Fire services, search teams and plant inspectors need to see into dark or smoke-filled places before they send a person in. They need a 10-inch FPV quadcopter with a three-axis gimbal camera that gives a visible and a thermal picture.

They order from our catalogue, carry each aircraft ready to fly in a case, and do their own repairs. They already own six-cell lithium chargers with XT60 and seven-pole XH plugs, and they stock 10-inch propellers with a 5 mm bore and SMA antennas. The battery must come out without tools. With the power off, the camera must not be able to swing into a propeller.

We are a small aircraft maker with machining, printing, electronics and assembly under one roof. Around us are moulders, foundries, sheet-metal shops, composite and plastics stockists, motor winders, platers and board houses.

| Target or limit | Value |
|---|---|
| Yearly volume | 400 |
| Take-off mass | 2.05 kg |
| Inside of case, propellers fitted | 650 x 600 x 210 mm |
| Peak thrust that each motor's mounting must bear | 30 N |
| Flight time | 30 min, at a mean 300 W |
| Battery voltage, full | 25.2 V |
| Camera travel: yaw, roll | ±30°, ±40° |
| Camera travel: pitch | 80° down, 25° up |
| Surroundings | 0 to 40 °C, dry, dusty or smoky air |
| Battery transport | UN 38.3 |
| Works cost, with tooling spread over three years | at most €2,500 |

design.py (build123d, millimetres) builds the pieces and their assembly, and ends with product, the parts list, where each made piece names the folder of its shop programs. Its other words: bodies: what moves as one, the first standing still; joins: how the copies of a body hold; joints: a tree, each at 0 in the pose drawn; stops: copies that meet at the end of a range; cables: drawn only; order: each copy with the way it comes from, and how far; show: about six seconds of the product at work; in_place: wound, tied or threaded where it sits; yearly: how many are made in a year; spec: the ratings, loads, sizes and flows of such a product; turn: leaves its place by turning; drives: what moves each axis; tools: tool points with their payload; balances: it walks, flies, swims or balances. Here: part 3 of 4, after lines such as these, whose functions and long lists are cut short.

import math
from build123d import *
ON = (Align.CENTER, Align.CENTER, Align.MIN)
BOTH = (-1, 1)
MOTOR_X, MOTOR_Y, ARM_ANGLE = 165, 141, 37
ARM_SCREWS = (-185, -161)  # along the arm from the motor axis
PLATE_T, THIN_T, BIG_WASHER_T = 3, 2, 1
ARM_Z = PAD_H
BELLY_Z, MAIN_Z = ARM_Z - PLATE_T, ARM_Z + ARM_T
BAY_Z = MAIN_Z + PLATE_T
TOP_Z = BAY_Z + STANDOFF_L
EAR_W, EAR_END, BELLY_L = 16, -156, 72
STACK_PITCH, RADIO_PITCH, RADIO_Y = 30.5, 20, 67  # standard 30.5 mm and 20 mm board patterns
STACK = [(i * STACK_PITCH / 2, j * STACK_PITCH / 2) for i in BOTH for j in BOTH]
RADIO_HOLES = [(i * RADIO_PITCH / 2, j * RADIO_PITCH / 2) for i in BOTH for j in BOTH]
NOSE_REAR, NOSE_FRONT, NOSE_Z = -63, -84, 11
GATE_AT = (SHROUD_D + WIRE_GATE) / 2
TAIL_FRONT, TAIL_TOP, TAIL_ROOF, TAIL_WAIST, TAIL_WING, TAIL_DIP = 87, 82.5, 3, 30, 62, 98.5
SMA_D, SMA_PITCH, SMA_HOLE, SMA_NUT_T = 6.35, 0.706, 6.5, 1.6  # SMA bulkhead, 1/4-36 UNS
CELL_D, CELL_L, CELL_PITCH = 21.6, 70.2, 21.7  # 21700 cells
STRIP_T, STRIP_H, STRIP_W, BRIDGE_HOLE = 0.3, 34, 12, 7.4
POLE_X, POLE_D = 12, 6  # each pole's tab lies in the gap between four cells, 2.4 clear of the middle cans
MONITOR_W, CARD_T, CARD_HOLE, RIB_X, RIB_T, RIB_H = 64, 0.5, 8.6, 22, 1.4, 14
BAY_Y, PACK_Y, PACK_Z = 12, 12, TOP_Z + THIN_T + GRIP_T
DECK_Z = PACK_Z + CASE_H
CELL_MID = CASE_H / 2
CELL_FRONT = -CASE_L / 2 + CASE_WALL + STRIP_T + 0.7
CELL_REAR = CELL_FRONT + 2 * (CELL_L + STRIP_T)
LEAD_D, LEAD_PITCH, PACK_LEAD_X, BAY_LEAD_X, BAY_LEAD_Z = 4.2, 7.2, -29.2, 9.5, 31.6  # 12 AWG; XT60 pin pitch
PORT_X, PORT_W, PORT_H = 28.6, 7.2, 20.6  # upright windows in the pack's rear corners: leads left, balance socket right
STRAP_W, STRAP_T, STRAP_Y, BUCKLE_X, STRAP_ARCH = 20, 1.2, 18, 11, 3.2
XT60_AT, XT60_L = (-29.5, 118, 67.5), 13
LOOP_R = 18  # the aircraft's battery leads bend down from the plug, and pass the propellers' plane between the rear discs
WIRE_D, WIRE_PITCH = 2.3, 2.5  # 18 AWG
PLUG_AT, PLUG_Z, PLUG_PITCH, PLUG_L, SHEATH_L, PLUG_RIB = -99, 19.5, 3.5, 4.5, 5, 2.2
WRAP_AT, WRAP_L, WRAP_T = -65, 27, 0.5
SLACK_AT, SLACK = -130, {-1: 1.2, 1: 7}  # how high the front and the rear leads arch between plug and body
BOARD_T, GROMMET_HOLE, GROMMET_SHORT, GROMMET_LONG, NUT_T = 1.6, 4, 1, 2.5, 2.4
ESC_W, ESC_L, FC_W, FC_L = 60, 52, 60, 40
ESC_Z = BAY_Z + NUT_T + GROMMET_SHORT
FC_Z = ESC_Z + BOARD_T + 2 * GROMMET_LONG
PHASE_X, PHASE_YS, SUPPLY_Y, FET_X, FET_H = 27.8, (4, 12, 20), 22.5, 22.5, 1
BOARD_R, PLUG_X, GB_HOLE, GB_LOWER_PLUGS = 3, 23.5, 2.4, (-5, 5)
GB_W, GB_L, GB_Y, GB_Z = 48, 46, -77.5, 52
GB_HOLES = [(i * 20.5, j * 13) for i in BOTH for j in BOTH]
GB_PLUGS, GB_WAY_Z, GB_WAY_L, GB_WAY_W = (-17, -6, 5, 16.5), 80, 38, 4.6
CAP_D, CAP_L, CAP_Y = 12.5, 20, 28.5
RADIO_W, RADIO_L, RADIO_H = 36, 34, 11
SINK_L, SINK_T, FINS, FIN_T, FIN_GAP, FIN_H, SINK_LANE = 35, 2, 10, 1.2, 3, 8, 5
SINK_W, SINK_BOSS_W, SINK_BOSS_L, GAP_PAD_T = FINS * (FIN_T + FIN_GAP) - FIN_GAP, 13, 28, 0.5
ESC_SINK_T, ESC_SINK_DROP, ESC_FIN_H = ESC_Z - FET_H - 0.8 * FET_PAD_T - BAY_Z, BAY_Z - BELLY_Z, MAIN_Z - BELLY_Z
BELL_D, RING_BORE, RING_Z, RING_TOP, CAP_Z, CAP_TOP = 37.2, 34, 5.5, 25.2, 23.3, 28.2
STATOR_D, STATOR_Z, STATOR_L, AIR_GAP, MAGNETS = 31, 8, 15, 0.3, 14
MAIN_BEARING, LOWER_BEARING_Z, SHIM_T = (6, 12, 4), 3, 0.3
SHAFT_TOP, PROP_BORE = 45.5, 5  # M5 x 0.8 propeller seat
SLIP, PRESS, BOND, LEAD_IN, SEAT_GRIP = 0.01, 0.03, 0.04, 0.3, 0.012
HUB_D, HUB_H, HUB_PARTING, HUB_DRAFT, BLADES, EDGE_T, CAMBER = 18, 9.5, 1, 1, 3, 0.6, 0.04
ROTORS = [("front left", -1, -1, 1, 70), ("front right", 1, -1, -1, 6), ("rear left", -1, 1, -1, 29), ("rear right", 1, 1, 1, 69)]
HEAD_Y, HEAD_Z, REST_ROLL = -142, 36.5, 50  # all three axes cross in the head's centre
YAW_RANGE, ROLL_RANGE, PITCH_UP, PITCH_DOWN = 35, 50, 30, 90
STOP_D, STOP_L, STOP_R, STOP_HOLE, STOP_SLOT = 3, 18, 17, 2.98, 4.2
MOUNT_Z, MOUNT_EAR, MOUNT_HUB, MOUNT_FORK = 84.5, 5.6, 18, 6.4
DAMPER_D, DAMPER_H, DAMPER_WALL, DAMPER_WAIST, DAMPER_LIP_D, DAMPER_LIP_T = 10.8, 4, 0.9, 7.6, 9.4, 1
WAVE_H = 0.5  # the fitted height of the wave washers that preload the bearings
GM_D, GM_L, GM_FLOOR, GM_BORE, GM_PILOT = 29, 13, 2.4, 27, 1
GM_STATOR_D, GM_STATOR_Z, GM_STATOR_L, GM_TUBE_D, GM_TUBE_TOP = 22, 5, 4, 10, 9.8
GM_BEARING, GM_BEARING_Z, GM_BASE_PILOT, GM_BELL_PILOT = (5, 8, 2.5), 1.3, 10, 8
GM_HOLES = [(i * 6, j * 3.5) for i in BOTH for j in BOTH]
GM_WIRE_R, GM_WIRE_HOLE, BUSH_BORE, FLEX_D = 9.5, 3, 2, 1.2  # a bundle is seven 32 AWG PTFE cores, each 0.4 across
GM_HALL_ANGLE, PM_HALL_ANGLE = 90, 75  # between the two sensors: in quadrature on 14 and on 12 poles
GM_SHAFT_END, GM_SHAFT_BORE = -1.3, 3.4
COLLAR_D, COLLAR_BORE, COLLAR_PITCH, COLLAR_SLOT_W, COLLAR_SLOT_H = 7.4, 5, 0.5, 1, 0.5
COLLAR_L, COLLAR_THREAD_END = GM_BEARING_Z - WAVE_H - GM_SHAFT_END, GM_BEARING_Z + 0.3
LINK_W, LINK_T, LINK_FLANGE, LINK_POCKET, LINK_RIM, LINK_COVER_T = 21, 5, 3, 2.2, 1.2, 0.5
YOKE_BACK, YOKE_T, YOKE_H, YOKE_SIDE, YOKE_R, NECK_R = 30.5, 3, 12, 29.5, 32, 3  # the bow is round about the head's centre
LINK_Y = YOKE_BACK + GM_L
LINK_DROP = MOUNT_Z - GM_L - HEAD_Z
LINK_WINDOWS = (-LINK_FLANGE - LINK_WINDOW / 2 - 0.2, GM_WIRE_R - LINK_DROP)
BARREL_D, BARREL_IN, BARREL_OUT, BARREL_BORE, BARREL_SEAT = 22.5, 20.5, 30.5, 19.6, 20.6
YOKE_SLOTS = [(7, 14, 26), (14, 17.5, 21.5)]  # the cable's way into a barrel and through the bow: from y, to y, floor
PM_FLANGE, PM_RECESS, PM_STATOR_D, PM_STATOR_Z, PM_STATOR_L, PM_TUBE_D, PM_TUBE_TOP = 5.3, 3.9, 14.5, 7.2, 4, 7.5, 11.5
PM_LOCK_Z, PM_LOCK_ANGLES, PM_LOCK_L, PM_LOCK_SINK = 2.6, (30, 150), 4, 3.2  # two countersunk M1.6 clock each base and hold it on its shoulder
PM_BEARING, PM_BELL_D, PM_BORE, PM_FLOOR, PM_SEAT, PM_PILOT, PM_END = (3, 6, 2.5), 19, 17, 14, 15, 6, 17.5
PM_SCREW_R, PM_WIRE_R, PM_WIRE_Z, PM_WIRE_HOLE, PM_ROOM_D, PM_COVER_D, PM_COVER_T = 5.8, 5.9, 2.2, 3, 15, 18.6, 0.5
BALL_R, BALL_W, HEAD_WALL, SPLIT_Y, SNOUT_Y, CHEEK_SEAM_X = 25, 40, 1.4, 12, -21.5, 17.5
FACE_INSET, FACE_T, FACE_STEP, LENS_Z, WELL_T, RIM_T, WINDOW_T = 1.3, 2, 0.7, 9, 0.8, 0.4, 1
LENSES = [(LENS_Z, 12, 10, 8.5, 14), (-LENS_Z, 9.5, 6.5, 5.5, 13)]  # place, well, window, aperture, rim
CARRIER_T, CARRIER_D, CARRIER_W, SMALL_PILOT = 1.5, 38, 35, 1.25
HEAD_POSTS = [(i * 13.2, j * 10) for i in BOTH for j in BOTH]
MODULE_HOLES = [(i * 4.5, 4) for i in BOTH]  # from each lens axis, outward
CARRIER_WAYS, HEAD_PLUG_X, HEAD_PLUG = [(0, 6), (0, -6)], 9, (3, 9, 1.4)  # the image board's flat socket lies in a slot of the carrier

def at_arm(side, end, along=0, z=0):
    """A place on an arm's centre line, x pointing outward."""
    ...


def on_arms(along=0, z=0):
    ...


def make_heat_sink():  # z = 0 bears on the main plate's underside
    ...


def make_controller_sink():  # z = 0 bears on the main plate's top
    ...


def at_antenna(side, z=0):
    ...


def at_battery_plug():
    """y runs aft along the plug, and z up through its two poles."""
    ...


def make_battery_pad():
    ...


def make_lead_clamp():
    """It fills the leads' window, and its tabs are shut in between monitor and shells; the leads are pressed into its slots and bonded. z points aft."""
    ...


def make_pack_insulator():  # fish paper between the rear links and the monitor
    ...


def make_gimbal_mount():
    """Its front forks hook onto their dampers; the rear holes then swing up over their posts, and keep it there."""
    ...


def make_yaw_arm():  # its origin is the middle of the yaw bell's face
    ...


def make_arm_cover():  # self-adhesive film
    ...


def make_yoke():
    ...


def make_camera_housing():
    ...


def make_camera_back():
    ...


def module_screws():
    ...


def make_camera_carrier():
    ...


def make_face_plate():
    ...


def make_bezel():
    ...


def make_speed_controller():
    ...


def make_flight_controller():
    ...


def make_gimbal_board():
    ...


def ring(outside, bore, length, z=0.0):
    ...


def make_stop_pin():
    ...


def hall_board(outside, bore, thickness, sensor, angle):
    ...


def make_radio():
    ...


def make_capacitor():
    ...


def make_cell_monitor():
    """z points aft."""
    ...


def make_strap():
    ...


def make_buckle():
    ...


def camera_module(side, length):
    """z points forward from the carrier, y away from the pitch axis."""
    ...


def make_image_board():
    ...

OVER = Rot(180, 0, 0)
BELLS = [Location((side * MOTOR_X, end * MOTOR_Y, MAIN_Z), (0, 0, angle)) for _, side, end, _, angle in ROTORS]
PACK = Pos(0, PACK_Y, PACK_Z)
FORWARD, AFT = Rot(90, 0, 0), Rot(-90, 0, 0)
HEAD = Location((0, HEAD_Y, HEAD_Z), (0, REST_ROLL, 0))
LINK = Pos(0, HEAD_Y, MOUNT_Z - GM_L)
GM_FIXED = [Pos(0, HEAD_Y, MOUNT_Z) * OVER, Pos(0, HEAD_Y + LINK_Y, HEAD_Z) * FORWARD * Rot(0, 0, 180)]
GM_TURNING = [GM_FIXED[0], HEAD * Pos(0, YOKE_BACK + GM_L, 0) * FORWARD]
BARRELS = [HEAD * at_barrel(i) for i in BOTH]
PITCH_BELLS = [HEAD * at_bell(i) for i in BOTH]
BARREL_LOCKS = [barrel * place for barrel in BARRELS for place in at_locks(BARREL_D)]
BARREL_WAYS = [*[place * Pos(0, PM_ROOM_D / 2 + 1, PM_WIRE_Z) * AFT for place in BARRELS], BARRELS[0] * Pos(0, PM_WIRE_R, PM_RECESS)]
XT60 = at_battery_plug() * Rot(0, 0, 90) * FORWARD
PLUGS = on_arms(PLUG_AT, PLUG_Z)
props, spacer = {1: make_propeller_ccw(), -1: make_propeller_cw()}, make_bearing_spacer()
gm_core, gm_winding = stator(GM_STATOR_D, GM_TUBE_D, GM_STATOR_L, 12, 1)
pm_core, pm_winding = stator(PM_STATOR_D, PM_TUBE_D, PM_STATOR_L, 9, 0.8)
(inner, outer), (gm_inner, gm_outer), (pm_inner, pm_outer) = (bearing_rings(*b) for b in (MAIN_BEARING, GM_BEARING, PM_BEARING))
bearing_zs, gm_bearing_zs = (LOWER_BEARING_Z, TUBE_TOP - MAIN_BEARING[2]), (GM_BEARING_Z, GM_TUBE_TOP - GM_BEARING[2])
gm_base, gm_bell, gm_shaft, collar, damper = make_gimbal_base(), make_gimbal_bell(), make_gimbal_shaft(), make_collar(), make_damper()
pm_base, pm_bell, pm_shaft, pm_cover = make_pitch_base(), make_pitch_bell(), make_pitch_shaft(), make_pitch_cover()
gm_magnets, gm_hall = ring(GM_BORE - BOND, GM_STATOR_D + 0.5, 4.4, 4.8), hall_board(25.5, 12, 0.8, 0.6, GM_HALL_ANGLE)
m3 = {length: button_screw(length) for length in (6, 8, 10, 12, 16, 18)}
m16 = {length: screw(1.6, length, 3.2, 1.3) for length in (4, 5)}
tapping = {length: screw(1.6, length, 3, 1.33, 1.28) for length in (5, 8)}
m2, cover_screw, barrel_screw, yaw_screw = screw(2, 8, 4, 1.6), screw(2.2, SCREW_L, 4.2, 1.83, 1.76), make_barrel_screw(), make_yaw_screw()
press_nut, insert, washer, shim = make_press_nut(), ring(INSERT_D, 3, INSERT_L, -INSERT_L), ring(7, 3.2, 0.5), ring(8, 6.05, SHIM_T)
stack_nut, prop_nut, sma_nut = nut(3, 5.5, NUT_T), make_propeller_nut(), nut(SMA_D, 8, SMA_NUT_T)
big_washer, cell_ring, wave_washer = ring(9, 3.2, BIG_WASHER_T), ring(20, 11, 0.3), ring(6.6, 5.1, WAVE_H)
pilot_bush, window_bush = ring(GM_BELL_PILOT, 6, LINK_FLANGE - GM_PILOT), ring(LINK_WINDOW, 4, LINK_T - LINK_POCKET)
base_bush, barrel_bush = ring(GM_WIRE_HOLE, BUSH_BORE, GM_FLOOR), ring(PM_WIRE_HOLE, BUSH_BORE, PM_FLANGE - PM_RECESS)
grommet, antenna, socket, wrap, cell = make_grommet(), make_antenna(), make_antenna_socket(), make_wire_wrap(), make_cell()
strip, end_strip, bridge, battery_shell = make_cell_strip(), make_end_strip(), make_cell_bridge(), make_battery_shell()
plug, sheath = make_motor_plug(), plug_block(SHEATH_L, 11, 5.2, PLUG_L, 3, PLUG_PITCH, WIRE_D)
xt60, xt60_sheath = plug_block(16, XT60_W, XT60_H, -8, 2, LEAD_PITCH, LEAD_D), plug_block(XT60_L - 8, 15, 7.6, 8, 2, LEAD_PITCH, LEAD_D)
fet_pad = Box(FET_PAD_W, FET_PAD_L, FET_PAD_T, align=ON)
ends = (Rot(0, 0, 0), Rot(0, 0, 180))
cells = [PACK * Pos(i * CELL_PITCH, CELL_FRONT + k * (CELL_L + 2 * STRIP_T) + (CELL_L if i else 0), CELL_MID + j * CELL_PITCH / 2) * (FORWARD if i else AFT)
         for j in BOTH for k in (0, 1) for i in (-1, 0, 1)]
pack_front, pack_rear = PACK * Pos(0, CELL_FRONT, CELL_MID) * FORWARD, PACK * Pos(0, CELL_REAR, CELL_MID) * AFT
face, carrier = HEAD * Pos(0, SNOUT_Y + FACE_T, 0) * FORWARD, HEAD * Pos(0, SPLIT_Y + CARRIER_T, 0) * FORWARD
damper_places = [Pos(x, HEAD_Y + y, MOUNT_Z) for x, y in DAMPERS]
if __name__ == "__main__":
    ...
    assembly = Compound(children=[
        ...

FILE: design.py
        *[bell * Pos(0, 0, LOWER_BEARING_Z) * OVER * washer for bell in BELLS],  # Shaft washer
        *[bell * Pos(0, 0, LOWER_BEARING_Z - 0.5) * OVER * m3[6] for bell in BELLS],  # Shaft screw
        *[bell * Pos(0, 0, CAP_TOP) * props[1] for bell, rotor in zip(BELLS, ROTORS) if rotor[3] > 0],  # Propeller CCW
        *[bell * Pos(0, 0, CAP_TOP) * props[-1] for bell, rotor in zip(BELLS, ROTORS) if rotor[3] < 0],  # Propeller CW
        *[bell * Pos(0, 0, CAP_TOP + HUB_H) * prop_nut for bell in BELLS],  # Propeller nut
        *[place * plug for place in PLUGS],  # Motor plug
        *[place * turn * sheath for place in PLUGS for turn in ends],  # Plug sheath
        *[place * wrap for place in on_arms(WRAP_AT, ARM_Z)],  # Wire wrap
        *[Pos(x, y, MAIN_Z) * OVER * m3[18] for x, y in STACK],  # Stack screw
        *[Pos(x, y, BAY_Z) * stack_nut for x, y in STACK],  # Stack nut
        *[place * grommet for board in (Pos(0, 0, ESC_Z), Pos(0, 0, FC_Z + BOARD_T) * OVER) for place in (board * Pos(x, y) for x, y in STACK)],  # Grommet
        *[Pos(x, y, FC_Z + BOARD_T + GROMMET_SHORT) * stack_nut for x, y in STACK],  # Board nut
        Pos(0, 0, BAY_Z) * make_controller_sink(),  # Controller sink-1
        *[Pos(i * FET_X, 0, BAY_Z + ESC_SINK_T) * fet_pad for i in BOTH],  # Controller gap pad
        Pos(0, 0, ESC_Z) * make_speed_controller(),  # Speed controller-1
        Pos(0, 0, FC_Z) * make_flight_controller(),  # Flight controller-1
        Pos(0, CAP_Y, BAY_Z + CAP_D / 2) * AFT * make_capacitor(),  # Capacitor-1
        Pos(0, RADIO_Y, BAY_Z) * make_radio(),  # Radio-1
        Pos(0, RADIO_Y, MAIN_Z) * make_heat_sink(),  # Heat sink-1
        Pos(0, RADIO_Y, BAY_Z - GAP_PAD_T) * Box(SINK_BOSS_W - 1, SINK_BOSS_L - 1, GAP_PAD_T, align=ON),  # Gap pad-1
        *[Pos(x, RADIO_Y + y, MAIN_Z - SINK_T) * OVER * m2 for x, y in RADIO_HOLES],  # Radio screw
        *[at_antenna(i, -TAIL_ROOF) * socket for i in BOTH],  # Antenna socket
        *[at_antenna(i) * sma_nut for i in BOTH],  # Socket nut
        *[at_antenna(i) * antenna for i in BOTH],  # Antenna
        Pos(0, 0, TOP_Z + THIN_T) * make_battery_pad(),  # Battery pad-1
        *[PACK * Location((0, 0, CELL_MID), (0, angle, 0)) * battery_shell for angle in (180, 0)],  # Battery shell
        *[place * cell for place in cells],  # Cell
        *[place * Pos(0, 0, CELL_L - 0.5) * cell_ring for place in cells],  # Cell ring
        *[pack_front * Pos(i * CELL_PITCH, 0, -CELL_L - k * STRIP_T) * strip for k in (1, 2) for i in (-1, 0, 1)],  # Cell strip
        *[place * turn * Pos(CELL_PITCH, 0) * end_strip for place, turn in zip((pack_front, pack_rear), ends)],  # End strip
        *[place * Pos(i * CELL_PITCH / 2, 0) * bridge for place, i in ((pack_front, -1), (pack_rear, 1))],  # Cell bridge
        pack_rear * Pos(0, 0, STRIP_T) * make_pack_insulator(),  # Pack insulator-1
        pack_rear * Pos(-POLE_X, 0, STRIP_T) * ring(POLE_D, 3.2, CARD_T),  # Pole washer-1
        pack_rear * Pos(0, 0, STRIP_T + CARD_T) * make_cell_monitor(),  # Cell monitor-1
        pack_rear * Pos(-PORT_X, 0, STRIP_T + CARD_T + BOARD_T) * make_lead_clamp(),  # Lead clamp-1
        XT60 * xt60,  # Battery plug-1
        *[XT60 * turn * xt60_sheath for turn in ends],  # Battery plug sheath
        Pos(0, STRAP_Y, 0) * make_strap(),  # Strap-1
        Pos(BUCKLE_X, STRAP_Y, DECK_Z + STRAP_T) * make_buckle(),  # Buckle-1
        Pos(0, GB_Y, GB_Z) * AFT * make_gimbal_board(),  # Gimbal board-1
        *[Pos(x, GB_Y + BOARD_T, GB_Z + z) * AFT * cover_screw for x, z in GB_HOLES],  # Board screw
        Pos(0, HEAD_Y, MOUNT_Z) * make_gimbal_mount(),  # Gimbal mount-1
        *[place * damper for place in damper_places],  # Damper
        *[place * Pos(0, 0, -DAMPER_H) * OVER * big_washer for place in damper_places],  # Damper washer
        *[place * Pos(0, 0, -DAMPER_H - BIG_WASHER_T) * OVER * cover_screw for place in damper_places],  # Damper screw
        *[place * gm_base for place in GM_FIXED],  # Gimbal base
        *[place * Pos(0, -GM_WIRE_R) * base_bush for place in GM_FIXED],  # Base bush
        *[place * Pos(0, 0, GM_FLOOR) * gm_hall for place in GM_FIXED],  # Gimbal encoder
        *[place * Pos(0, 0, GM_STATOR_Z) * gm_core for place in GM_FIXED],  # Gimbal stator
        *[place * Pos(0, 0, GM_STATOR_Z) * gm_winding for place in GM_FIXED],  # Gimbal winding
        *[place * Pos(0, 0, z) * gm_outer for place in GM_FIXED for z in gm_bearing_zs],  # Gimbal bearing outer
        *[place * Pos(0, 0, z) * gm_inner for place in GM_TURNING for z in gm_bearing_zs],  # Gimbal bearing inner
        *[place * gm_bell for place in GM_TURNING],  # Gimbal bell
        *[place * gm_magnets for place in GM_TURNING],  # Gimbal rotor
        *[place * gm_shaft for place in GM_TURNING],  # Gimbal shaft
        *[place * Pos(0, 0, GM_BEARING_Z - WAVE_H) * wave_washer for place in GM_TURNING],  # Gimbal wave washer
        *[place * Pos(0, 0, GM_SHAFT_END) * collar for place in GM_TURNING],  # Collar
        *[GM_FIXED[0] * Pos(x, y, -THIN_T) * OVER * m16[4] for x, y in GM_HOLES],  # Mount screw
        *[GM_TURNING[0] * Pos(x, y, GM_L + LINK_FLANGE) * yaw_screw for x, y in GM_HOLES],  # Yaw screw
        *[GM_FIXED[1] * Pos(x, y, LINK_POCKET - LINK_T) * OVER * m16[5] for x, y in GM_HOLES],  # Roll screw
        *[GM_TURNING[1] * Pos(x, y, GM_L + YOKE_T) * m16[5] for x, y in GM_HOLES],  # Yoke screw
        LINK * make_yaw_arm(),  # Yaw arm-1
        LINK * Pos(0, STOP_R, -LINK_FLANGE) * make_stop_pin(),  # Stop pin-1
        *[place * Pos(0, 0, GM_L + GM_PILOT) * pilot_bush for place in GM_TURNING],  # Pilot bush
        *[LINK * Pos(0, LINK_Y, z) * AFT * window_bush for z in LINK_WINDOWS],  # Window bush
        LINK * Pos(0, LINK_Y + LINK_T + LINK_COVER_T, 0) * FORWARD * make_arm_cover(),  # Arm cover-1
        HEAD * make_yoke(),  # Yoke-1
        *[place * pm_base for place in BARRELS],  # Pitch base
        *[place * barrel_screw for place in BARREL_LOCKS],  # Barrel screw
        *[place * barrel_bush for place in BARREL_WAYS],  # Barrel bush
        *[place * pm_cover for place in BARRELS],  # Pitch cover
        *[place * Pos(0, 0, PM_TUBE_TOP - PM_BEARING[2]) * pm_outer for place in BARRELS],  # Pitch bearing outer
        *[place * Pos(0, 0, PM_TUBE_TOP - PM_BEARING[2]) * pm_inner for place in BARRELS],  # Pitch bearing inner
        *[place * pm_bell for place in PITCH_BELLS],  # Pitch bell
        *[place * pm_shaft for place in PITCH_BELLS],  # Pitch shaft
        BARRELS[1] * ring(4.2, 3.1, WAVE_H, PM_TUBE_TOP),  # Pitch wave washer-1
        *[place * Rot(0, 0, 120 * k) * Pos(0, PM_SCREW_R, PM_FLOOR) * OVER * tapping[5] for place in PITCH_BELLS for k in range(3)],  # Bell screw
        BARRELS[0] * Pos(0, 0, PM_FLANGE) * hall_board(18, 9, 0.6, 0.4, PM_HALL_ANGLE),  # Pitch encoder-1
        BARRELS[0] * Pos(0, 0, PM_STATOR_Z) * pm_core,  # Pitch stator-1
        BARRELS[0] * Pos(0, 0, PM_STATOR_Z) * pm_winding,  # Pitch winding-1
        BARRELS[0] * ring(PM_BORE - BOND, PM_STATOR_D + 0.5, 4.4, 7),  # Pitch rotor-1
        HEAD * make_camera_housing(),  # Camera housing-1
        HEAD * make_camera_back(),  # Camera back-1
        carrier * make_camera_carrier(),  # Camera carrier-1
        carrier * Pos(0, LENS_Z, CARRIER_T) * camera_module(14, 16),  # Day camera-1
        carrier * Rot(0, 0, 180) * Pos(0, LENS_Z, CARRIER_T) * camera_module(17, 20),  # Thermal core-1
        carrier * OVER * make_image_board(),  # Image board-1
        *[carrier * Pos(x, y) * OVER * m16[4] for x, y in module_screws()],  # Module screw
        *[carrier * Pos(x, y, -1.5) * OVER * tapping[8] for x, y in HEAD_POSTS],  # Back screw
        face * make_face_plate(),  # Face plate-1
        face * Pos(0, 0, FACE_T) * make_bezel(),  # Bezel-1
        face * Pos(0, LENS_Z, FACE_T + FACE_STEP - WELL_T - WINDOW_T) * Cylinder(LENSES[0][2] / 2, WINDOW_T, align=ON),  # Day window-1
        face * Pos(0, -LENS_Z, FACE_T + FACE_STEP - WELL_T - WINDOW_T) * Cylinder(LENSES[1][2] / 2, WINDOW_T, align=ON),  # Thermal window-1
    ])


# ================================================================ cables
FIXED, ALONG_X, ALONG_Y, ALONG_Z = Location(), (1, 0, 0), (0, 1, 0), (0, 0, 1)
AHEAD, DOWN, INBOARD = (0, -1, 0), (0, 0, -1), (-1, 0, 0)


def run(body, place, *points):
    """Points (x, y, z, heading) of a cable on one body, given in the coordinates of place."""
    origin = place.position
    return [[body, [round(v, 2) for v in (place * Pos(x, y, z)).position], [round(v, 3) for v in ((place * Pos(heading)).position - origin).normalized()]]
            for x, y, z, heading in points]


def cable(d, *runs, finish="black rubber"):
    return {"d": d, "finish": finish, "through": [point for part in runs for point in part]}


def motor_leads(side, end):
    arm, flat = at_arm(side, end), MAIN_Z + WIRE_D / 2 + 0.1
    pad_z, mouth = ESC_Z + BOARD_T + WIRE_D / 2, PLUG_L + SHEATH_L
    for j in (-1, 0, 1):
        t, pin, lane = side * end * j * WIRE_PITCH, side * end * j * PLUG_PITCH, PHASE_X - (j + 1) * WIRE_PITCH
        yield cable(WIRE_D, run("frame", arm, (-14.5, t, MAIN_Z + 2.7, INBOARD), (-30, t, flat, INBOARD), (WRAP_AT - WRAP_L / 2, t, flat, INBOARD),
                                (PLUG_AT + mouth, pin, PLUG_Z, INBOARD), (PLUG_AT, pin, PLUG_Z, INBOARD)))
        # Two leads pass the shroud one over the other, and the third on its far side.
        inward, pad_y, gate, gate_z = (0, -end, 0), PHASE_YS[1 - j], side * end * math.copysign(GATE_AT, j - 0.5), PLUG_Z + WIRE_PITCH * (j < 0)
        passing = [(side * lane, end * (pad_y + 9 + 2 * j), pad_z + 1.3, inward)] if j >= 0 else []
        yield cable(WIRE_D, run("frame", arm, (PLUG_AT, pin, PLUG_Z, INBOARD), (PLUG_AT - mouth, pin, PLUG_Z, INBOARD), (SLACK_AT, t + gate / 3, (PLUG_Z + gate_z) / 2 + SLACK[end], INBOARD),
                                (EAR_END + 5, gate, gate_z, INBOARD), (ARM_SCREWS[1] - 2 + 3 * min(j, 0), gate, gate_z, INBOARD),
                                (ARM_SCREWS[1] - 11, gate / 2, gate_z + 1.5, (-1, -gate / 12, 0.3)) if j >= 0 else (ARM_SCREWS[1] - 13.5, 0.85 * gate, gate_z + 0.1, (-1, -gate / 25, 0.05))),
                    run("frame", FIXED, (side * lane, end * 27, pad_z + 0.8, inward), *passing,
                        (side * PHASE_X, end * pad_y, pad_z, (side * 0.4 * (j + 1), -end, -0.1))))


def battery_leads():
    plug, z = at_battery_plug(), PACK_Z + CELL_MID
    monitor, pad_z = CELL_REAR + STRIP_T + CARD_T, ESC_Z + BOARD_T + LEAD_D / 2
    for i in BOTH:
        fork, bay = i * LEAD_PITCH / 2, i * BAY_LEAD_X
        pin, r = z + fork, LOOP_R + fork
        swing, heading = (2.8, -0.7) if i > 0 else (1.8, -0.25)  # the upper lead swings out round the tail's wing
        bend = [(0, XT60_L + r * math.sin(a), r * math.cos(a) - LOOP_R, (0, -math.cos(a), math.sin(a))) for a in map(math.radians, (90, 45, 0))]
        yield cable(LEAD_D, run("frame", FIXED, (PACK_LEAD_X, PACK_Y + monitor + BOARD_T, pin, (-0.25, 1, 0)), (PACK_LEAD_X - swing, TAIL_FRONT + 2, pin, (heading, 1, 0))),
                    run("frame", plug, (0, -XT60_L, fork, ALONG_Y), (0, 0, fork, ALONG_Y)))
        yield cable(LEAD_D, run("frame", FIXED, (bay, SUPPLY_Y, pad_z, (0, 1, 0.15)), (bay, 46, BAY_LEAD_Z, ALONG_Y), (bay, 54, BAY_LEAD_Z, ALONG_Y), (fork, 75, BAY_LEAD_Z, ALONG_Y),
                                (fork, 104, BAY_LEAD_Z, ALONG_Y)), run("frame", plug, *bend, (0, 0, fork, AHEAD)))
        yield cable(0.8, run("frame", FIXED, (i * 2.5, CAP_Y, BAY_Z + CAP_D / 2, AHEAD), (i * 6.5, SUPPLY_Y + 1, ESC_Z + BOARD_T + 0.4, (i, -0.6, 0))), finish="tin")
    # Inside the pack: the plus lead from the front end strip's tab to the monitor, and a balance tap from each of the five links between the poles
    gap, middle, edge = CELL_PITCH / 2, CELL_FRONT + CELL_L + STRIP_T, STRIP_W / 2
    inner = lambda *points: run("frame", PACK, *[(px, py, CELL_MID + pz, ALONG_Y) for px, py, pz in points])
    yield cable(LEAD_D, inner((POLE_X, CELL_FRONT, 0), (gap, CELL_FRONT + 20, 0), (gap, monitor, 0)), finish="red rubber")
    for start, lane in (((-gap, CELL_FRONT, BRIDGE_HOLE / 2), (-7.4, 0.6)), ((edge - CELL_PITCH, middle, 0), (-7.4, -0.6)), ((edge, middle, 0), (7.7, 0)), ((CELL_PITCH - edge, middle, 0), (14, 0))):
        yield cable(0.9, inner(start, (lane[0], start[1] + 20, lane[1]), (lane[0], monitor, lane[1])), finish="white rubber")
    yield cable(0.9, inner((gap, CELL_REAR + STRIP_T, BRIDGE_HOLE / 2 + 0.1), (gap, monitor, BRIDGE_HOLE / 2 + 0.1)), finish="white rubber")


def signal_leads():
    esc, fc, radio = ESC_Z + BOARD_T + 1.5, FC_Z + BOARD_T + 1.5, BAY_Z + 3
    plug_y, plug_z = GB_Y + BOARD_T + 1.5, GB_Z - GB_L / 2 + 1
    yield cable(1, run("frame", FIXED, (0, 1 - ESC_L / 2, esc, AHEAD), (0, -ESC_L / 2 - 4, (esc + fc) / 2, ALONG_Z), (0, 1 - ESC_L / 2, fc, ALONG_Y), (0, 1 - FC_L / 2, fc, ALONG_Y)))
    yield cable(1.6, run("frame", FIXED, (-PLUG_X, 1 - FC_L / 2, fc, AHEAD), (-10, -42, 27, AHEAD), (GB_LOWER_PLUGS[0], -67, 22, AHEAD),
                         (GB_LOWER_PLUGS[0], plug_y, plug_z, ALONG_Z)))
    yield cable(1.6, run("frame", FIXED, (PLUG_X, FC_L / 2 - 1, fc, ALONG_Y), (PLUG_X, 42, 29, ALONG_Y), (PLUG_X, 56, 24, (0, 1, -0.3)), (RADIO_W / 2, 64, radio, INBOARD)))
    yield cable(1.6, run("frame", FIXED, (GB_LOWER_PLUGS[1], plug_y, plug_z, DOWN), (GB_LOWER_PLUGS[1], -67, 22, ALONG_Y), (8, -40, 24, (0, 1, 0.3)), (8, -26, FC_Z - 1, ALONG_Y), (8, 8, FC_Z - 1, ALONG_Y),
                         (-2, 23, 27.8, (-0.3, 1, 0.4)), (-4, 34, 32, ALONG_Y), (-3, 50, 32, ALONG_Y), (-3, 57, BAY_Z + RADIO_H - 6, DOWN)))
    for i in BOTH:
        socket = (at_antenna(i, -TAIL_ROOF) * Pos(-i * 3, 0, -4.2)).position
        yield cable(1.4, run("frame", FIXED, (i * 11, RADIO_Y + RADIO_L / 2, radio + 1, ALONG_Y), (i * 11, 91, 31, ALONG_Z), (i * 7, 91, 64, ALONG_Z),
                             (*socket, (i, 0.15, 0))))


def gimbal_leads():
    over, under, back = MOUNT_Z + 4.4, LINK_WINDOWS[0] + 0.5, LINK_Y + LINK_T - LINK_POCKET / 2
    inner, bow, slant = YOKE_BACK - YOKE_T - FLEX_D / 2 - 0.2, YOKE_R - YOKE_T - FLEX_D / 2 - 0.2, math.radians(35)

    def from_board(k):
        x = GB_PLUGS[k]
        return run("frame", FIXED, (x, GB_Y + BOARD_T + 1.5, GB_Z + GB_L / 2 - 1, ALONG_Z), (0.95 * x, NOSE_FRONT + 1, GB_WAY_Z, AHEAD), (0.55 * x, HEAD_Y + 32, over, (-x / 70, -1, 0)))

    def through_yaw(x, y):
        return (run("frame", FIXED, (2.5 * x, HEAD_Y + 6, over, (-x / 5, -1, 0)), (x, HEAD_Y + y, MOUNT_Z + 0.8, DOWN))
                + run("yaw link", LINK, (x, y, -1.4, DOWN), (2 * x, 5, under, ALONG_Y), (2 * x, back - 3.8, under, ALONG_Y), (2 * x, back, under - 3.8, DOWN)))

    def through_roll(i):
        return (run("yaw link", LINK, (i * 1.3, back, 4 - LINK_DROP, DOWN), (i * 0.65, back - 4, -LINK_DROP, AHEAD))
                + run("roll link", HEAD, (i * 0.65, YOKE_BACK, 0, AHEAD), (i * 4.4, inner, 0, (i, 0, 0)),
                      (i * bow * math.sin(slant), bow * math.cos(slant), 0, (i * math.cos(slant), -math.sin(slant), 0)),
                      (i * (YOKE_SLOTS[1][2] + 3), YOKE_SLOTS[1][0] + 1.5, 0, (i, -0.8, 0)), (i * (BARREL_OUT - PM_WIRE_Z), 10.5, 0, AHEAD)))

    yield cable(FLEX_D, from_board(1), run("frame", FIXED, (0, HEAD_Y + GM_WIRE_R + 3.7, over - 1.3, AHEAD), (0, HEAD_Y + GM_WIRE_R, MOUNT_Z + 0.8, DOWN), (0, HEAD_Y + GM_WIRE_R, MOUNT_Z - GM_FLOOR, DOWN)))
    yield cable(FLEX_D, from_board(2), through_yaw(0, -0.75),
                run("yaw link", LINK, (0, back, GM_WIRE_R + 3.8 - LINK_DROP, DOWN), (0, LINK_Y, GM_WIRE_R - LINK_DROP, AHEAD), (0, LINK_Y - GM_FLOOR, GM_WIRE_R - LINK_DROP, AHEAD)))
    yield cable(FLEX_D, from_board(0), through_yaw(-0.65, 0.4), through_roll(-1),
                run("roll link", BARRELS[0], (0, PM_WIRE_R + 3, PM_WIRE_Z, AHEAD), (0, PM_WIRE_R - 0.2, PM_FLANGE + 0.3, ALONG_Z)))
    yield cable(FLEX_D, from_board(3), through_yaw(0.65, 0.4), through_roll(1), run("roll link", BARRELS[1], (0, 4, PM_WIRE_Z, AHEAD), (0, 0, PM_WIRE_Z + 4, ALONG_Z)),
                run("head", HEAD, (BARREL_OUT - PM_END - WAVE_H + 0.2, 0, 0, INBOARD), (HEAD_PLUG_X + 0.2, 3.8, 0, ALONG_Y), (HEAD_PLUG_X + 0.2, SPLIT_Y + CARRIER_T - HEAD_PLUG[2], 0, ALONG_Y)))
    for body, place, r, low, high in (("frame", GM_FIXED[0], GM_WIRE_R, GM_FLOOR + 0.8, GM_STATOR_Z - 1), ("yaw link", GM_FIXED[1], GM_WIRE_R, GM_FLOOR + 0.8, GM_STATOR_Z - 1),
                                      ("roll link", BARRELS[0], PM_WIRE_R, PM_FLANGE + 0.6, PM_STATOR_Z - 0.8)):
        for angle in (0, 120, 240):  # the three phases, from the terminals to the winding
            yield cable(0.3, run(body, place * Rot(0, 0, angle), (r, 0, low, ALONG_Z), (r, 0, high, ALONG_Z)), finish="copper")
    for x, z in CARRIER_WAYS:
        yield cable(FLEX_D, run("head", HEAD, (x, SPLIT_Y, z, ALONG_Y), (x, SPLIT_Y + CARRIER_T, z, ALONG_Y)))


# ================================================================ the product
CARBON, COVER, ANODISED, YELLOW = "#1d1e21 plastic", "#26272b plastic", "#1f2023 anodised aluminium", "#e6c23a plastic"
LAMINATE, ALLOY, HARD_ALLOY = "phenolic laminate", "aluminium 6061-T6", "aluminium 7075-T6"
FOUR, TWO = (1, 2, 3, 4), (1, 2)
PROPELLERS = ["Propeller CCW-1", "Propeller CW-1", "Propeller CW-2", "Propeller CCW-2"]
ROLL = list((HEAD * Pos(ALONG_X)).position - HEAD.position)
UP, BELOW, FRONT, REAR = [0, 0, 1], [0, 0, -1], [0, -1, 0], [0, 1, 0]


def made(name, material, finish, **more):
    return {name: {"folder": name.lower().replace(" ", "_"), "material": material, "finish": finish, **more}}


def bought(name, what, material=None, finish=None, grams=None, **more):
    known = {"material": material, "finish": finish, "grams": grams}
    return {name: {"bought": what, **{key: value for key, value in known.items() if value is not None}, **more}}


def thread(d, pitch, start, end, male=False):
    return {"male": male, "d": d, "pitch": pitch, "from": list(start), "to": list(end)}


def each(name, count, k=1):
    """The k-th set of count copies."""
    return [f"{name}-{(k - 1) * count + n + 1}" for n in range(count)]


def put(copies, way=None, travel=30):
    return {"put": [copies] if isinstance(copies, str) else copies, **({"from": list(way), "travel": travel} if way else {})}


def against(way):
    return [-v for v in way]


def rotor_motor(k):
    bearing = lambda n: [f"Motor bearing outer-{n}", f"Motor bearing inner-{n}"]
    # Each bell is balanced when its glue has set, with putty inside the ring's lip.
    return [{"group": f"cap {k}", "steps": [put(f"Motor cap-{k}"), put(f"Motor shaft-{k}", BELOW)]},
            {"group": f"bell {k}", "steps": [put(f"Rotor ring-{k}"), put(each("Magnet", MAGNETS, k), UP, 20), put(f"@cap {k}", UP)]},
            {"group": f"motor {k}", "steps": [put(f"Motor base-{k}"), put(bearing(2 * k - 1), BELOW, 10), put(f"Bearing spacer-{k}", UP, 20), put(bearing(2 * k), UP, 10),
                                              put([f"Motor stator-{k}", f"Motor winding-{k}"], UP), put(f"Shim-{k}", UP, 10), put(f"@bell {k}", UP),
                                              put(f"Shaft washer-{k}", BELOW, 10), put(f"Shaft screw-{k}", BELOW, 12)]}]


def gimbal_motor(k, name, out):
    bearing = lambda n: [f"Gimbal bearing outer-{n}", f"Gimbal bearing inner-{n}"]
    return [{"group": f"{name} bell", "steps": [put(f"Gimbal bell-{k}"), put(f"Gimbal shaft-{k}", against(out), 20), put(f"Gimbal rotor-{k}", against(out), 15)]},
            {"group": f"{name} motor", "steps": [put(f"Gimbal base-{k}"), put(f"Base bush-{k}", against(out), 8), put(bearing(2 * k - 1), against(out), 8), put(bearing(2 * k), out, 8),
                                                 put(f"Gimbal encoder-{k}", out, 10), put([f"Gimbal stator-{k}", f"Gimbal winding-{k}"], out, 10),
                                                 put(f"@{name} bell", out, 15), put(f"Gimbal wave washer-{k}", against(out), 8), put(f"Collar-{k}", against(out), 8)]}]


def pitch_side(k, out):
    inward, motor = against(out), k == 1
    return [{"group": f"pitch bell {k}", "steps": [put(f"Pitch bell-{k}"), put(f"Pitch shaft-{k}", out, 15), *[put("Pitch rotor-1", out, 10)] * motor]},
            {"group": f"pitch base {k}", "steps": [put(f"Pitch base-{k}"), put(f"Barrel bush-{k}", REAR, 8), *[put("Barrel bush-3", inward, 10)] * motor,
                                                   put([f"Pitch bearing outer-{k}", f"Pitch bearing inner-{k}"], inward, 8),
                                                   *[put("Pitch encoder-1", inward, 10), put(["Pitch stator-1", "Pitch winding-1"], inward, 10)] * motor]}]


def pitch_steps(k, out):
    return [put(f"@pitch bell {k}", out, 22), put(each("Bell screw", 3, k), out, 22), *[put("Pitch wave washer-1", out, 15)] * (k == 2), put(f"@pitch base {k}", out, 15),
            *[put(f"Barrel screw-{n}", BARREL_LOCKS[n - 1].z_axis.direction, 8) for n in (2 * k - 1, 2 * k)], put(f"Pitch cover-{k}", out, 5)]


def damper_screws(k):
    return [put(each("Damper washer", 2, k), BELOW, 10), put(each("Damper screw", 2, k), BELOW, 15)]


product = {
    "name": "Thermal FPV quadcopter",
    "yearly": 400,

    "pieces": {name: piece for entry in [
        made("Main plate", ALLOY, ANODISED),  # soft enough for the press nuts, which go in after anodising
        *[made(name, "carbon fibre laminate", CARBON) for name in ("Belly plate", "Arm")],  # crossed fibres, half of them along each arm
        *[made(name, LAMINATE, CARBON) for name in ("Top plate", "Skid", "Bulkhead", "Gimbal mount")],
        *[made(name, "PA12", COVER) for name in ("Mid shell", "Tail", "Camera housing", "Camera back", "Lead clamp")],
        *[made(name, ALLOY, ANODISED) for name in ("Standoff", "Gimbal base", "Gimbal bell", "Yaw arm", "Yoke", "Face plate", "Heat sink", "Controller sink")],
        *[made(name, HARD_ALLOY, ANODISED) for name in ("Motor base", "Motor cap")],
        *[made(name, ALLOY, "#d9803f anodised aluminium") for name in ("Bezel", "Pitch base")],
        *[made(name, "PA6-GF30", "#2c2e33 plastic") for name in ("Propeller CCW", "Propeller CW")],
        *[made(name, "copper", "copper") for name in ("Cell strip", "End strip", "Cell bridge")],
        made("Gimbal shaft", "stainless steel 303", "stainless steel", threads=[thread(COLLAR_BORE, COLLAR_PITCH, (0, 0, GM_SHAFT_END), (0, 0, COLLAR_THREAD_END), True)]),
        made("Pitch shaft", "stainless steel 303", "stainless steel"),
        *[made(name, "FR4", "black plastic") for name in ("Speed controller", "Flight controller", "Gimbal board")],
        *[made(name, "PC", COVER) for name in ("Pitch cover", "Arm cover")],
        made("Nose", "PC-ABS", COVER),
        made("Battery shell", "PC-ABS V0", "#3c3d41 plastic"),
        *[made(name, "PA12", "#f0962a plastic") for name in ("Battery guide left", "Battery guide right")],
        made("Pack insulator", "card", "card"),
        made("Arm pad", "TPU", "#e8592a plastic"),
        made("Battery pad", "rubber EPDM", "black rubber"),
        made("Damper", "silicone", "black rubber"),
        made("Motor shaft", "titanium grade 2", "titanium"),
        made("Rotor ring", "mild steel S235", "#1f2023 paint"),
        made("Pitch bell", "free-cutting steel 11SMnPb30", "nickel"),
        made("Collar", "brass C360", "brass", threads=[thread(COLLAR_BORE, COLLAR_PITCH, (0, 0, 0), (0, 0, COLLAR_L))]),
        made("Bearing spacer", "brass C360", "brass"),
        made("Camera carrier", "aluminium 5052-H32", "aluminium"),
        # Every machine screw and both collars are set with medium thread locker, and the shaft screws with the strong grade.
        *[bought(name, what, finish="blackened steel") for name, what in (
            ("Arm screw", "ISO7380 M3x16"), ("Floor screw", "ISO7380 M3x8"), ("Top screw", "ISO7380 M3x8"), ("Skid screw", "ISO7380 M3x10"),
            ("Motor screw", "ISO7380 M3x12"), ("Shaft screw", "ISO7380 M3x6"), ("Stack screw", "ISO7380 M3x18"), ("Radio screw", "ISO7045 M2x8"),
            ("Mount screw", "ISO7045 M1.6x4"), ("Module screw", "ISO7045 M1.6x4"), ("Yaw screw", "ISO4762 M1.6x5"), ("Roll screw", "ISO7045 M1.6x5"),
            ("Yoke screw", "ISO7045 M1.6x5"), ("Bulkhead screw", "TAPPING 2.2x6.5"), ("Damper screw", "TAPPING 2.2x6.5"),
            ("Board screw", "TAPPING 2.2x6.5"), ("Bell screw", "TAPPING 1.6x5"), ("Back screw", "TAPPING 1.6x8"))],
        bought("Propeller nut", "flanged nylon-insert lock nut DIN 6926 M5", "steel", "blackened steel", 1.8, threads=[thread(PROP_BORE, 0.8, (0, 0, 0), (0, 0, 7.1))]),
        bought("Press nut", "CLINCH M3"), bought("Insert", "INSERT M3x5"), bought("Stack nut", "ISO4032 M3"), bought("Board nut", "ISO4032 M3"),
        bought("Shaft washer", "ISO7089 M3"), bought("Stop pin", "ISO2338 3x18"),
        bought("Barrel screw", "countersunk screw ISO 7046 M1.6x4", "steel", "blackened steel", 0.07, threads=[thread(1.6, 0.35, (0, 0, -0.8), (0, 0, 0.15 - PM_LOCK_L), True)]),
        *[bought(f"{name} wave washer", f"bearing preload wave washer {size}, free height 0.9, {force} at 0.5", "stainless spring steel 301", "stainless steel", 0.01)
          for name, size, force in (("Gimbal", "5.1 x 6.6 x 0.1", "10 N"), ("Pitch", "3.1 x 4.2 x 0.06", "5 N"))],
        bought("Gap pad", "thermal gap pad 12 x 27 x 0.5, 5 W/mK", "silicone", "blue rubber", 0.5),
        bought("Controller gap pad", "thermal gap pad 6 x 45 x 1.5, 5 W/mK", "silicone", "blue rubber", 1.2),
        *[bought(name, "large washer DIN 7349 M3, 3.2 x 9 x 1", "steel", "blackened steel", 0.43) for name in ("Arm washer", "Damper washer")],
        *[bought(f"{name} bush", f"cable bush of silicone tube {size}", "silicone", "black rubber", grams)
          for name, size, grams in (("Pilot", "8 x 6", 0.05), ("Window", "5 x 4", 0.02), ("Base", "3 x 2", 0.01), ("Barrel", "3 x 2", 0.01))],
        bought("Pole washer", "copper washer DIN 433 M3, 3.2 x 6 x 0.5", "copper", "copper", 0.1),
        bought("Cell ring", "self-adhesive fish-paper insulating ring 20 x 11 x 0.3", "card", "card", 0.08),
        bought("Shim", "shim washer 6 x 8 x 0.3", "stainless steel 304", "stainless steel", 0.05),
        *[bought(f"{name} bearing {part}", f"shielded ball bearing {size}", "bearing steel 100Cr6", "steel", grams * share)
          for name, size, grams in (("Motor", "MR126ZZ 6 x 12 x 4", 1.8), ("Gimbal", "MR85ZZ 5 x 8 x 2.5", 0.4), ("Pitch", "MR63ZZ 3 x 6 x 2.5", 0.3))
          for part, share in (("outer", 0.7), ("inner", 0.3))],
        *[part for name, what, iron, copper in (("Motor", "wound brushless motor stator 3115, 12 slots, 730 KV, 25.2 V 40 A", 42, 21),
                                                ("Gimbal", "wound gimbal motor stator 2204, 12 slots, 12 V 0.8 A", 4.5, 2.5),
                                                ("Pitch", "wound gimbal motor stator 1404, 9 slots, 15 ohm, 12 V 0.8 A", 1.8, 1))
          for part in (bought(f"{name} stator", what, "electrical steel M270-35A", "steel", iron), bought(f"{name} winding", what, "copper", "copper", copper))],
        bought("Magnet", "arc magnet N52H 15 x 5.8 x 1.2", "steel", "nickel", 0.77),
        bought("Gimbal rotor", "14-pole magnet ring on a steel back, 27 x 22.5 x 4.4", "steel", "nickel", 5.5),
        bought("Pitch rotor", "12-pole magnet ring N45 17 x 15 x 4.4", "steel", "nickel", 1.6),
        bought("Gimbal encoder", "linear Hall encoder ring 25.5 x 12, 3.3 V, with the motor's terminals", "FR4", "green plastic", 0.7),
        bought("Pitch encoder", "linear Hall encoder ring 18 x 9, 3.3 V, with the motor's terminals", "FR4", "green plastic", 0.3),
        bought("Grommet", "board grommet M3 for a 4 mm hole", "silicone", "blue rubber", 0.1),
        bought("Capacitor", "low-impedance capacitor 1000 uF 35 V, 12.5 x 20", "aluminium", "black plastic", 4),
        bought("Radio", "digital video and control radio in a metal case, 7 to 36 V 8 W", "aluminium", "#3a3c40 paint", 28,
               threads=[thread(2, 0.4, (x, y, 0), (x, y, 4.5)) for x, y in RADIO_HOLES]),
        bought("Antenna socket", "SMA right-angle bulkhead socket", "brass", "gold", 4, threads=[thread(SMA_D, SMA_PITCH, (0, 0, 0), (0, 0, TAIL_ROOF + 7.5), True)]),
        bought("Socket nut", "SMA nut 1/4-36", "brass", "gold", 0.3, threads=[thread(SMA_D, SMA_PITCH, (0, 0, 0), (0, 0, SMA_NUT_T))]),
        bought("Antenna", "rod antenna 2.4 GHz with SMA plug, 102 long", "ABS", "#33353c plastic", 9, threads=[thread(SMA_D, SMA_PITCH, (0, 0, SMA_NUT_T + 0.2), (0, 0, 8.5))]),
        *[bought(name, "keyed three-pole motor plug pair with sheaths, 40 A peak", "PA6", finish, grams) for name, finish, grams in (("Motor plug", YELLOW, 2.4), ("Plug sheath", "#55565e plastic", 0.2))],
        *[bought(name, "XT60 plug pair with sheaths, 60 A, 120 A peak", "PA6", finish, grams) for name, finish, grams in (("Battery plug", YELLOW, 6.6), ("Battery plug sheath", "#2a2a2e plastic", 0.5))],
        bought("Wire wrap", "cloth harness tape", "fabric", "#222326 plastic", 0.5),
        bought("Cell", "lithium-ion cell 21700, 3.6 V 4.2 Ah 45 A", "steel", "#8a8d92 plastic", 68),
        bought("Cell monitor", "6S protection and balance board with fuse, thermistor and JST XH socket, 25.2 V 90 A, opens at 180 A", "FR4", "green plastic", 9),
        bought("Strap", "hook-and-loop battery strap 20 x 300 with buckle", "fabric", "#202124 plastic", 6),
        bought("Buckle", "hook-and-loop battery strap 20 x 300 with buckle", "steel", "blackened steel", 1.2),
        bought("Day camera", "camera module 13 MP with lens, 3.3 V 0.5 W", "aluminium", "black plastic", 7, threads=[thread(1.6, 0.35, (x, y, 0), (x, y, 3.5)) for x, y in MODULE_HOLES]),
        bought("Thermal core", "thermal camera core 384 x 288 with lens, 3.3 V 0.6 W", "aluminium", "#4a4c50 paint", 12, threads=[thread(1.6, 0.35, (x, y, 0), (x, y, 3.5)) for x, y in MODULE_HOLES]),
        bought("Image board", "video encoder module with gyro and seven-pole socket, 12 V 1.2 W", "FR4", "green plastic", 3),
        bought("Day window", "coated glass window 10 x 1", "glass", "#0c1410 paint", 0.2),
        bought("Thermal window", "germanium window 6.5 x 1", "glass", "chrome", 0.2),
    ] for name, piece in entry.items()},
    "bodies": {
        "frame": ["Main plate-1"],
        **{f"{name} rotor": [*[f"{piece}-{k}" for piece in ("Motor cap", "Motor shaft", "Rotor ring", "Bearing spacer", "Shim", "Shaft washer", "Shaft screw", "Propeller nut")],
                             *each("Magnet", MAGNETS, k), *each("Motor bearing inner", 2, k), PROPELLERS[k - 1]] for k, (name, *_) in enumerate(ROTORS, 1)},
        "yaw link": ["Yaw arm-1", "Arm cover-1", "Stop pin-1", "Pilot bush-1", *each("Window bush", 2), *each("Yaw screw", 4), *each("Roll screw", 4),
                     *each("Gimbal bearing inner", 2), *each("Gimbal bearing outer", 2, 2),
                     *[f"{piece}-1" for piece in ("Gimbal bell", "Gimbal rotor", "Gimbal shaft", "Gimbal wave washer", "Collar")],
                     *[f"{piece}-2" for piece in ("Gimbal base", "Base bush", "Gimbal encoder", "Gimbal stator", "Gimbal winding")]],
        "roll link": ["Yoke-1", "Pilot bush-2", *each("Barrel bush", 3), *each("Yoke screw", 4), *each("Gimbal bearing inner", 2, 2), "Pitch encoder-1", "Pitch stator-1", "Pitch winding-1",
                      *[f"{piece}-2" for piece in ("Gimbal bell", "Gimbal rotor", "Gimbal shaft", "Gimbal wave washer", "Collar")], *each("Barrel screw", 4),
                      *[copy for piece in ("Pitch base", "Pitch cover", "Pitch bearing outer") for copy in each(piece, 2)]],
        "head": [*[f"{piece}-1" for piece in ("Camera housing", "Camera back", "Camera carrier", "Day camera", "Thermal core", "Image board", "Face plate",
                                              "Bezel", "Day window", "Thermal window", "Pitch rotor", "Pitch wave washer")],
                 *[copy for piece in ("Pitch bell", "Pitch shaft", "Pitch bearing inner") for copy in each(piece, 2)],
                 *each("Bell screw", 6), *each("Module screw", 4), *each("Back screw", 4)],
    },
    "joins": [
        *[[copy, "Main plate-1", "press"] for copy in each("Press nut", 8)],
        *[[f"Insert-{k}", "Tail-1" if k in (3, 4) else "Nose-1", "press"] for k in range(1, 7)],  # melted in with a hot tip
        *[join for k in FOUR for join in (
            [f"Arm pad-{k}", f"Arm-{k}", "snap"], [f"Wire wrap-{k}", f"Arm-{k}", "glue"], [f"Motor stator-{k}", f"Motor base-{k}", "glue"],
            [f"Motor shaft-{k}", f"Motor cap-{k}", "press"], [f"Rotor ring-{k}", f"Motor cap-{k}", "glue"],
            *[[copy, f"Rotor ring-{k}", "glue"] for copy in each("Magnet", MAGNETS, k)],
            *[[copy, f"Motor base-{k}", "press"] for copy in each("Motor bearing outer", 2, k)])],
        *[join for k in TWO for join in (
            [f"Gimbal stator-{k}", f"Gimbal base-{k}", "glue"], [f"Gimbal encoder-{k}", f"Gimbal base-{k}", "glue"], [f"Gimbal rotor-{k}", f"Gimbal bell-{k}", "glue"],
            [f"Gimbal shaft-{k}", f"Gimbal bell-{k}", "press"],
            *[[copy, f"Gimbal base-{k}", "press"] for copy in each("Gimbal bearing outer", 2, k)],
            [f"Pitch cover-{k}", f"Pitch base-{k}", "glue"], [f"Pitch shaft-{k}", f"Pitch bell-{k}", "press"],
            [f"Pitch bearing outer-{k}", f"Pitch base-{k}", "press"], [f"Base bush-{k}", f"Gimbal base-{k}", "glue"], [f"Barrel bush-{k}", f"Pitch base-{k}", "glue"])],
        ["Pitch stator-1", "Pitch base-1", "glue"], ["Pitch encoder-1", "Pitch base-1", "glue"], ["Pitch rotor-1", "Pitch bell-1", "glue"], ["Barrel bush-3", "Pitch base-1", "glue"],
        ["Arm cover-1", "Yaw arm-1", "glue"], ["Face plate-1", "Camera housing-1", "glue"], ["Bezel-1", "Camera housing-1", "glue"],
        ["Day window-1", "Face plate-1", "glue"], ["Thermal window-1", "Face plate-1", "glue"],
        ["Image board-1", "Camera carrier-1", "glue"],  # thermal adhesive: the carrier spreads its heat
        ["Controller sink-1", "Main plate-1", "glue"],  # toughened epoxy
        *[[copy, "Controller sink-1", "glue"] for copy in each("Controller gap pad", 2)],  # by their own tack
        ["Gap pad-1", "Radio-1", "glue"], ["Capacitor-1", "Main plate-1", "glue"], ["Battery pad-1", "Top plate-1", "glue"], ["Battery shell-2", "Battery shell-1", "glue"],
        ["Battery guide left-1", "Nose-1", "glue"], ["Battery guide right-1", "Nose-1", "glue"], ["Stop pin-1", "Yaw arm-1", "press"],
        *[[copy, "Yaw arm-1", "glue"] for copy in ("Pilot bush-1", *each("Window bush", 2))], ["Pilot bush-2", "Yoke-1", "glue"],
        *[[f"Cell-{row + k}", strip, "weld"] for row in (0, 6) for k, strip in (
            (1, "Cell bridge-1"), (2, "Cell bridge-1"), (3, "End strip-1"), (4, "End strip-2"), (5, "Cell bridge-2"), (6, "Cell bridge-2"),
            *[(k, f"Cell strip-{k}") for k in range(1, 7)])],
        *[[f"Cell strip-{k}", f"Cell strip-{k + 3}", "weld"] for k in (1, 2, 3)],
        *[[copy, f"Battery shell-{k}", "glue"] for k in TWO for copy in each("Cell", 6, k)],
        *[[f"Cell ring-{k}", f"Cell-{k}", "glue"] for k in range(1, 13)],
        *[[f"Cell-{k}", f"Cell-{k + step}", "glue"] for k in range(1, 13) for step in (1, 6) if (k % 3 if step == 1 else k <= 6)],
        ["Pole washer-1", "End strip-2", "solder"], ["Cell monitor-1", "Pole washer-1", "solder"],
        ["Pack insulator-1", "Cell bridge-2", "glue"], ["Pack insulator-1", "End strip-2", "glue"], ["Cell monitor-1", "Pack insulator-1", "glue"],
        ["Lead clamp-1", "Cell monitor-1", "glue"], ["Battery plug-1", "Tail-1", "snap"],
        ["Strap-1", "Battery shell-2", "tie"],  # drawn tight through its buckle, and closed by hook and loop
    ],
    "joints": [
        *[{"name": name, "type": "hinge", "on": "frame", "moves": f"{name} rotor", "at": [side * MOTOR_X, end * MOTOR_Y, MAIN_Z + STATOR_Z], "axis": [0, 0, hand]}
          for name, side, end, hand, _ in ROTORS],
        {"name": "yaw", "type": "hinge", "on": "frame", "moves": "yaw link", "at": [0, HEAD_Y, MOUNT_Z - GM_L / 2], "axis": UP, "range": [-YAW_RANGE, YAW_RANGE]},
        {"name": "roll", "type": "hinge", "on": "yaw link", "moves": "roll link", "at": [0, HEAD_Y + YOKE_BACK + GM_L / 2, HEAD_Z], "axis": REAR,
         "range": [-ROLL_RANGE - REST_ROLL, ROLL_RANGE - REST_ROLL]},
        {"name": "pitch", "type": "hinge", "on": "roll link", "moves": "head", "at": [0, HEAD_Y, HEAD_Z], "axis": ROLL, "range": [-PITCH_UP, PITCH_DOWN]},
    ],
    "stops": [{"joint": "yaw", "at": i * YAW_RANGE, "between": ["Stop pin-1", "Gimbal mount-1"]} for i in BOTH],
    "drives": [
        *[{"joint": name, "by": [f"Motor stator-{k}", f"Rotor ring-{k}"], "rated": 0.26, "peak": 0.49, "speed": 72600} for k, (name, *_) in enumerate(ROTORS, 1)],
        *[{"joint": name, "by": [f"Gimbal stator-{k}", f"Gimbal rotor-{k}"], "rated": 0.024, "peak": 0.05, "speed": 180} for k, name in enumerate(("yaw", "roll"), 1)],
        {"joint": "pitch", "by": ["Pitch stator-1", "Pitch rotor-1"], "rated": 0.01, "peak": 0.022, "speed": 180},
    ],
    "tools": [{"on": "Face plate-1", "at": [0, HEAD_Y + SNOUT_Y, HEAD_Z], "payload_kg": 0}],
    "balances": True,
    # Rails and what they feed
    # Pack, 21.6 V (25.2 full), 90 A: cells, cell monitor, two 12 AWG leads and the XT60 to the speed controller, its 1000 uF capacitor and its suppressor.
    #   Each rotor motor: one six-MOSFET bridge of the speed controller, three 18 AWG leads through a three-pole plug; 38 A peak.
    #   The speed controller's shunts measure the whole current. The flight controller takes back the common throttle to hold it to 90 A, which leaves
    #   2.1 kg of thrust a rotor and any one motor its peak. The monitor opens at 180 A, above the 152 A of four peaks: only in a short circuit.
    #   Flight controller, 2.4 A: pack voltage on three pairs, the current signal and four throttle signals by the flat eleven-wire lead.
    #   Radio, 8 W (2 W until armed): pack voltage and a serial port from the flight controller; two coax leads to the antennas; video from the gimbal board.
    # 5 V 1 A and 3.3 V 0.5 A, made on the flight controller, where a diode keeps USB off the pack's rail: processor, gyro, barometer, buzzer, lamp.
    # 12 V 3 A and 3.3 V, made on the gimbal board, which the flight controller's six-wire lead feeds on two pairs: three bridge drivers; one bundle
    #   to each gimbal motor (three phases, 0.8 A peak, and its Hall encoder), and one to the image board (cameras and gyro); 2.6 A at their peak.
    #   The motors' bundles end in seven-pole plugs and the image board's in an eight-pole one, so that no motor can be plugged into 12 V.
    #   After power-up or a reset each axis finds its pole pair by running gently onto a stop; yaw can do so with the rotors turning.
    # There are no brakes. When the link is lost the aircraft levels and lands under power. The pilot's arm switch stops all motors; pulling the XT60 cuts every rail.
    "cables": [*[lead for _, side, end, _, _ in ROTORS for lead in motor_leads(side, end)], *battery_leads(), *signal_leads(), *gimbal_leads()],
    "order": [
        *[group for k in FOUR for group in rotor_motor(k)],
        *gimbal_motor(1, "yaw", BELOW), *gimbal_motor(2, "roll", FRONT), *pitch_side(1, against(ROLL)), *pitch_side(2, ROLL),
        {"group": "cameras", "steps": [put("Camera carrier-1"), put(["Day camera-1", "Thermal core-1"], FRONT, 10), put(each("Module screw", 4), REAR, 10), put("Image board-1", REAR, 10)]},
        {"group": "head", "steps": [put("Camera housing-1"), put("Face plate-1", FRONT, 10), put(["Day window-1", "Thermal window-1"], FRONT, 10), put("Bezel-1", FRONT, 10),
                                    put("@cameras", REAR, 40), put("Camera back-1", REAR, 15), put(each("Back screw", 4), REAR, 20)]},
        {"group": "yaw arm", "steps": [put("Yaw arm-1"), put("Stop pin-1", UP, 10), put("Pilot bush-1", BELOW, 10), put(each("Window bush", 2), FRONT, 10)]},
        {"group": "yoke", "steps": [put("Yoke-1"), put("Pilot bush-2", FRONT, 10)]},
        # Each bundle starts at its motor or at the image board, and its bare ends are threaded toward the mount as the gimbal goes together.
        {"group": "cradle", "steps": [put("@roll motor"), put("@yoke", FRONT, 10), put(each("Yoke screw", 4), FRONT, 50), put("@head", FRONT, 50),
                                      *pitch_steps(1, against(ROLL)), *pitch_steps(2, ROLL)]},
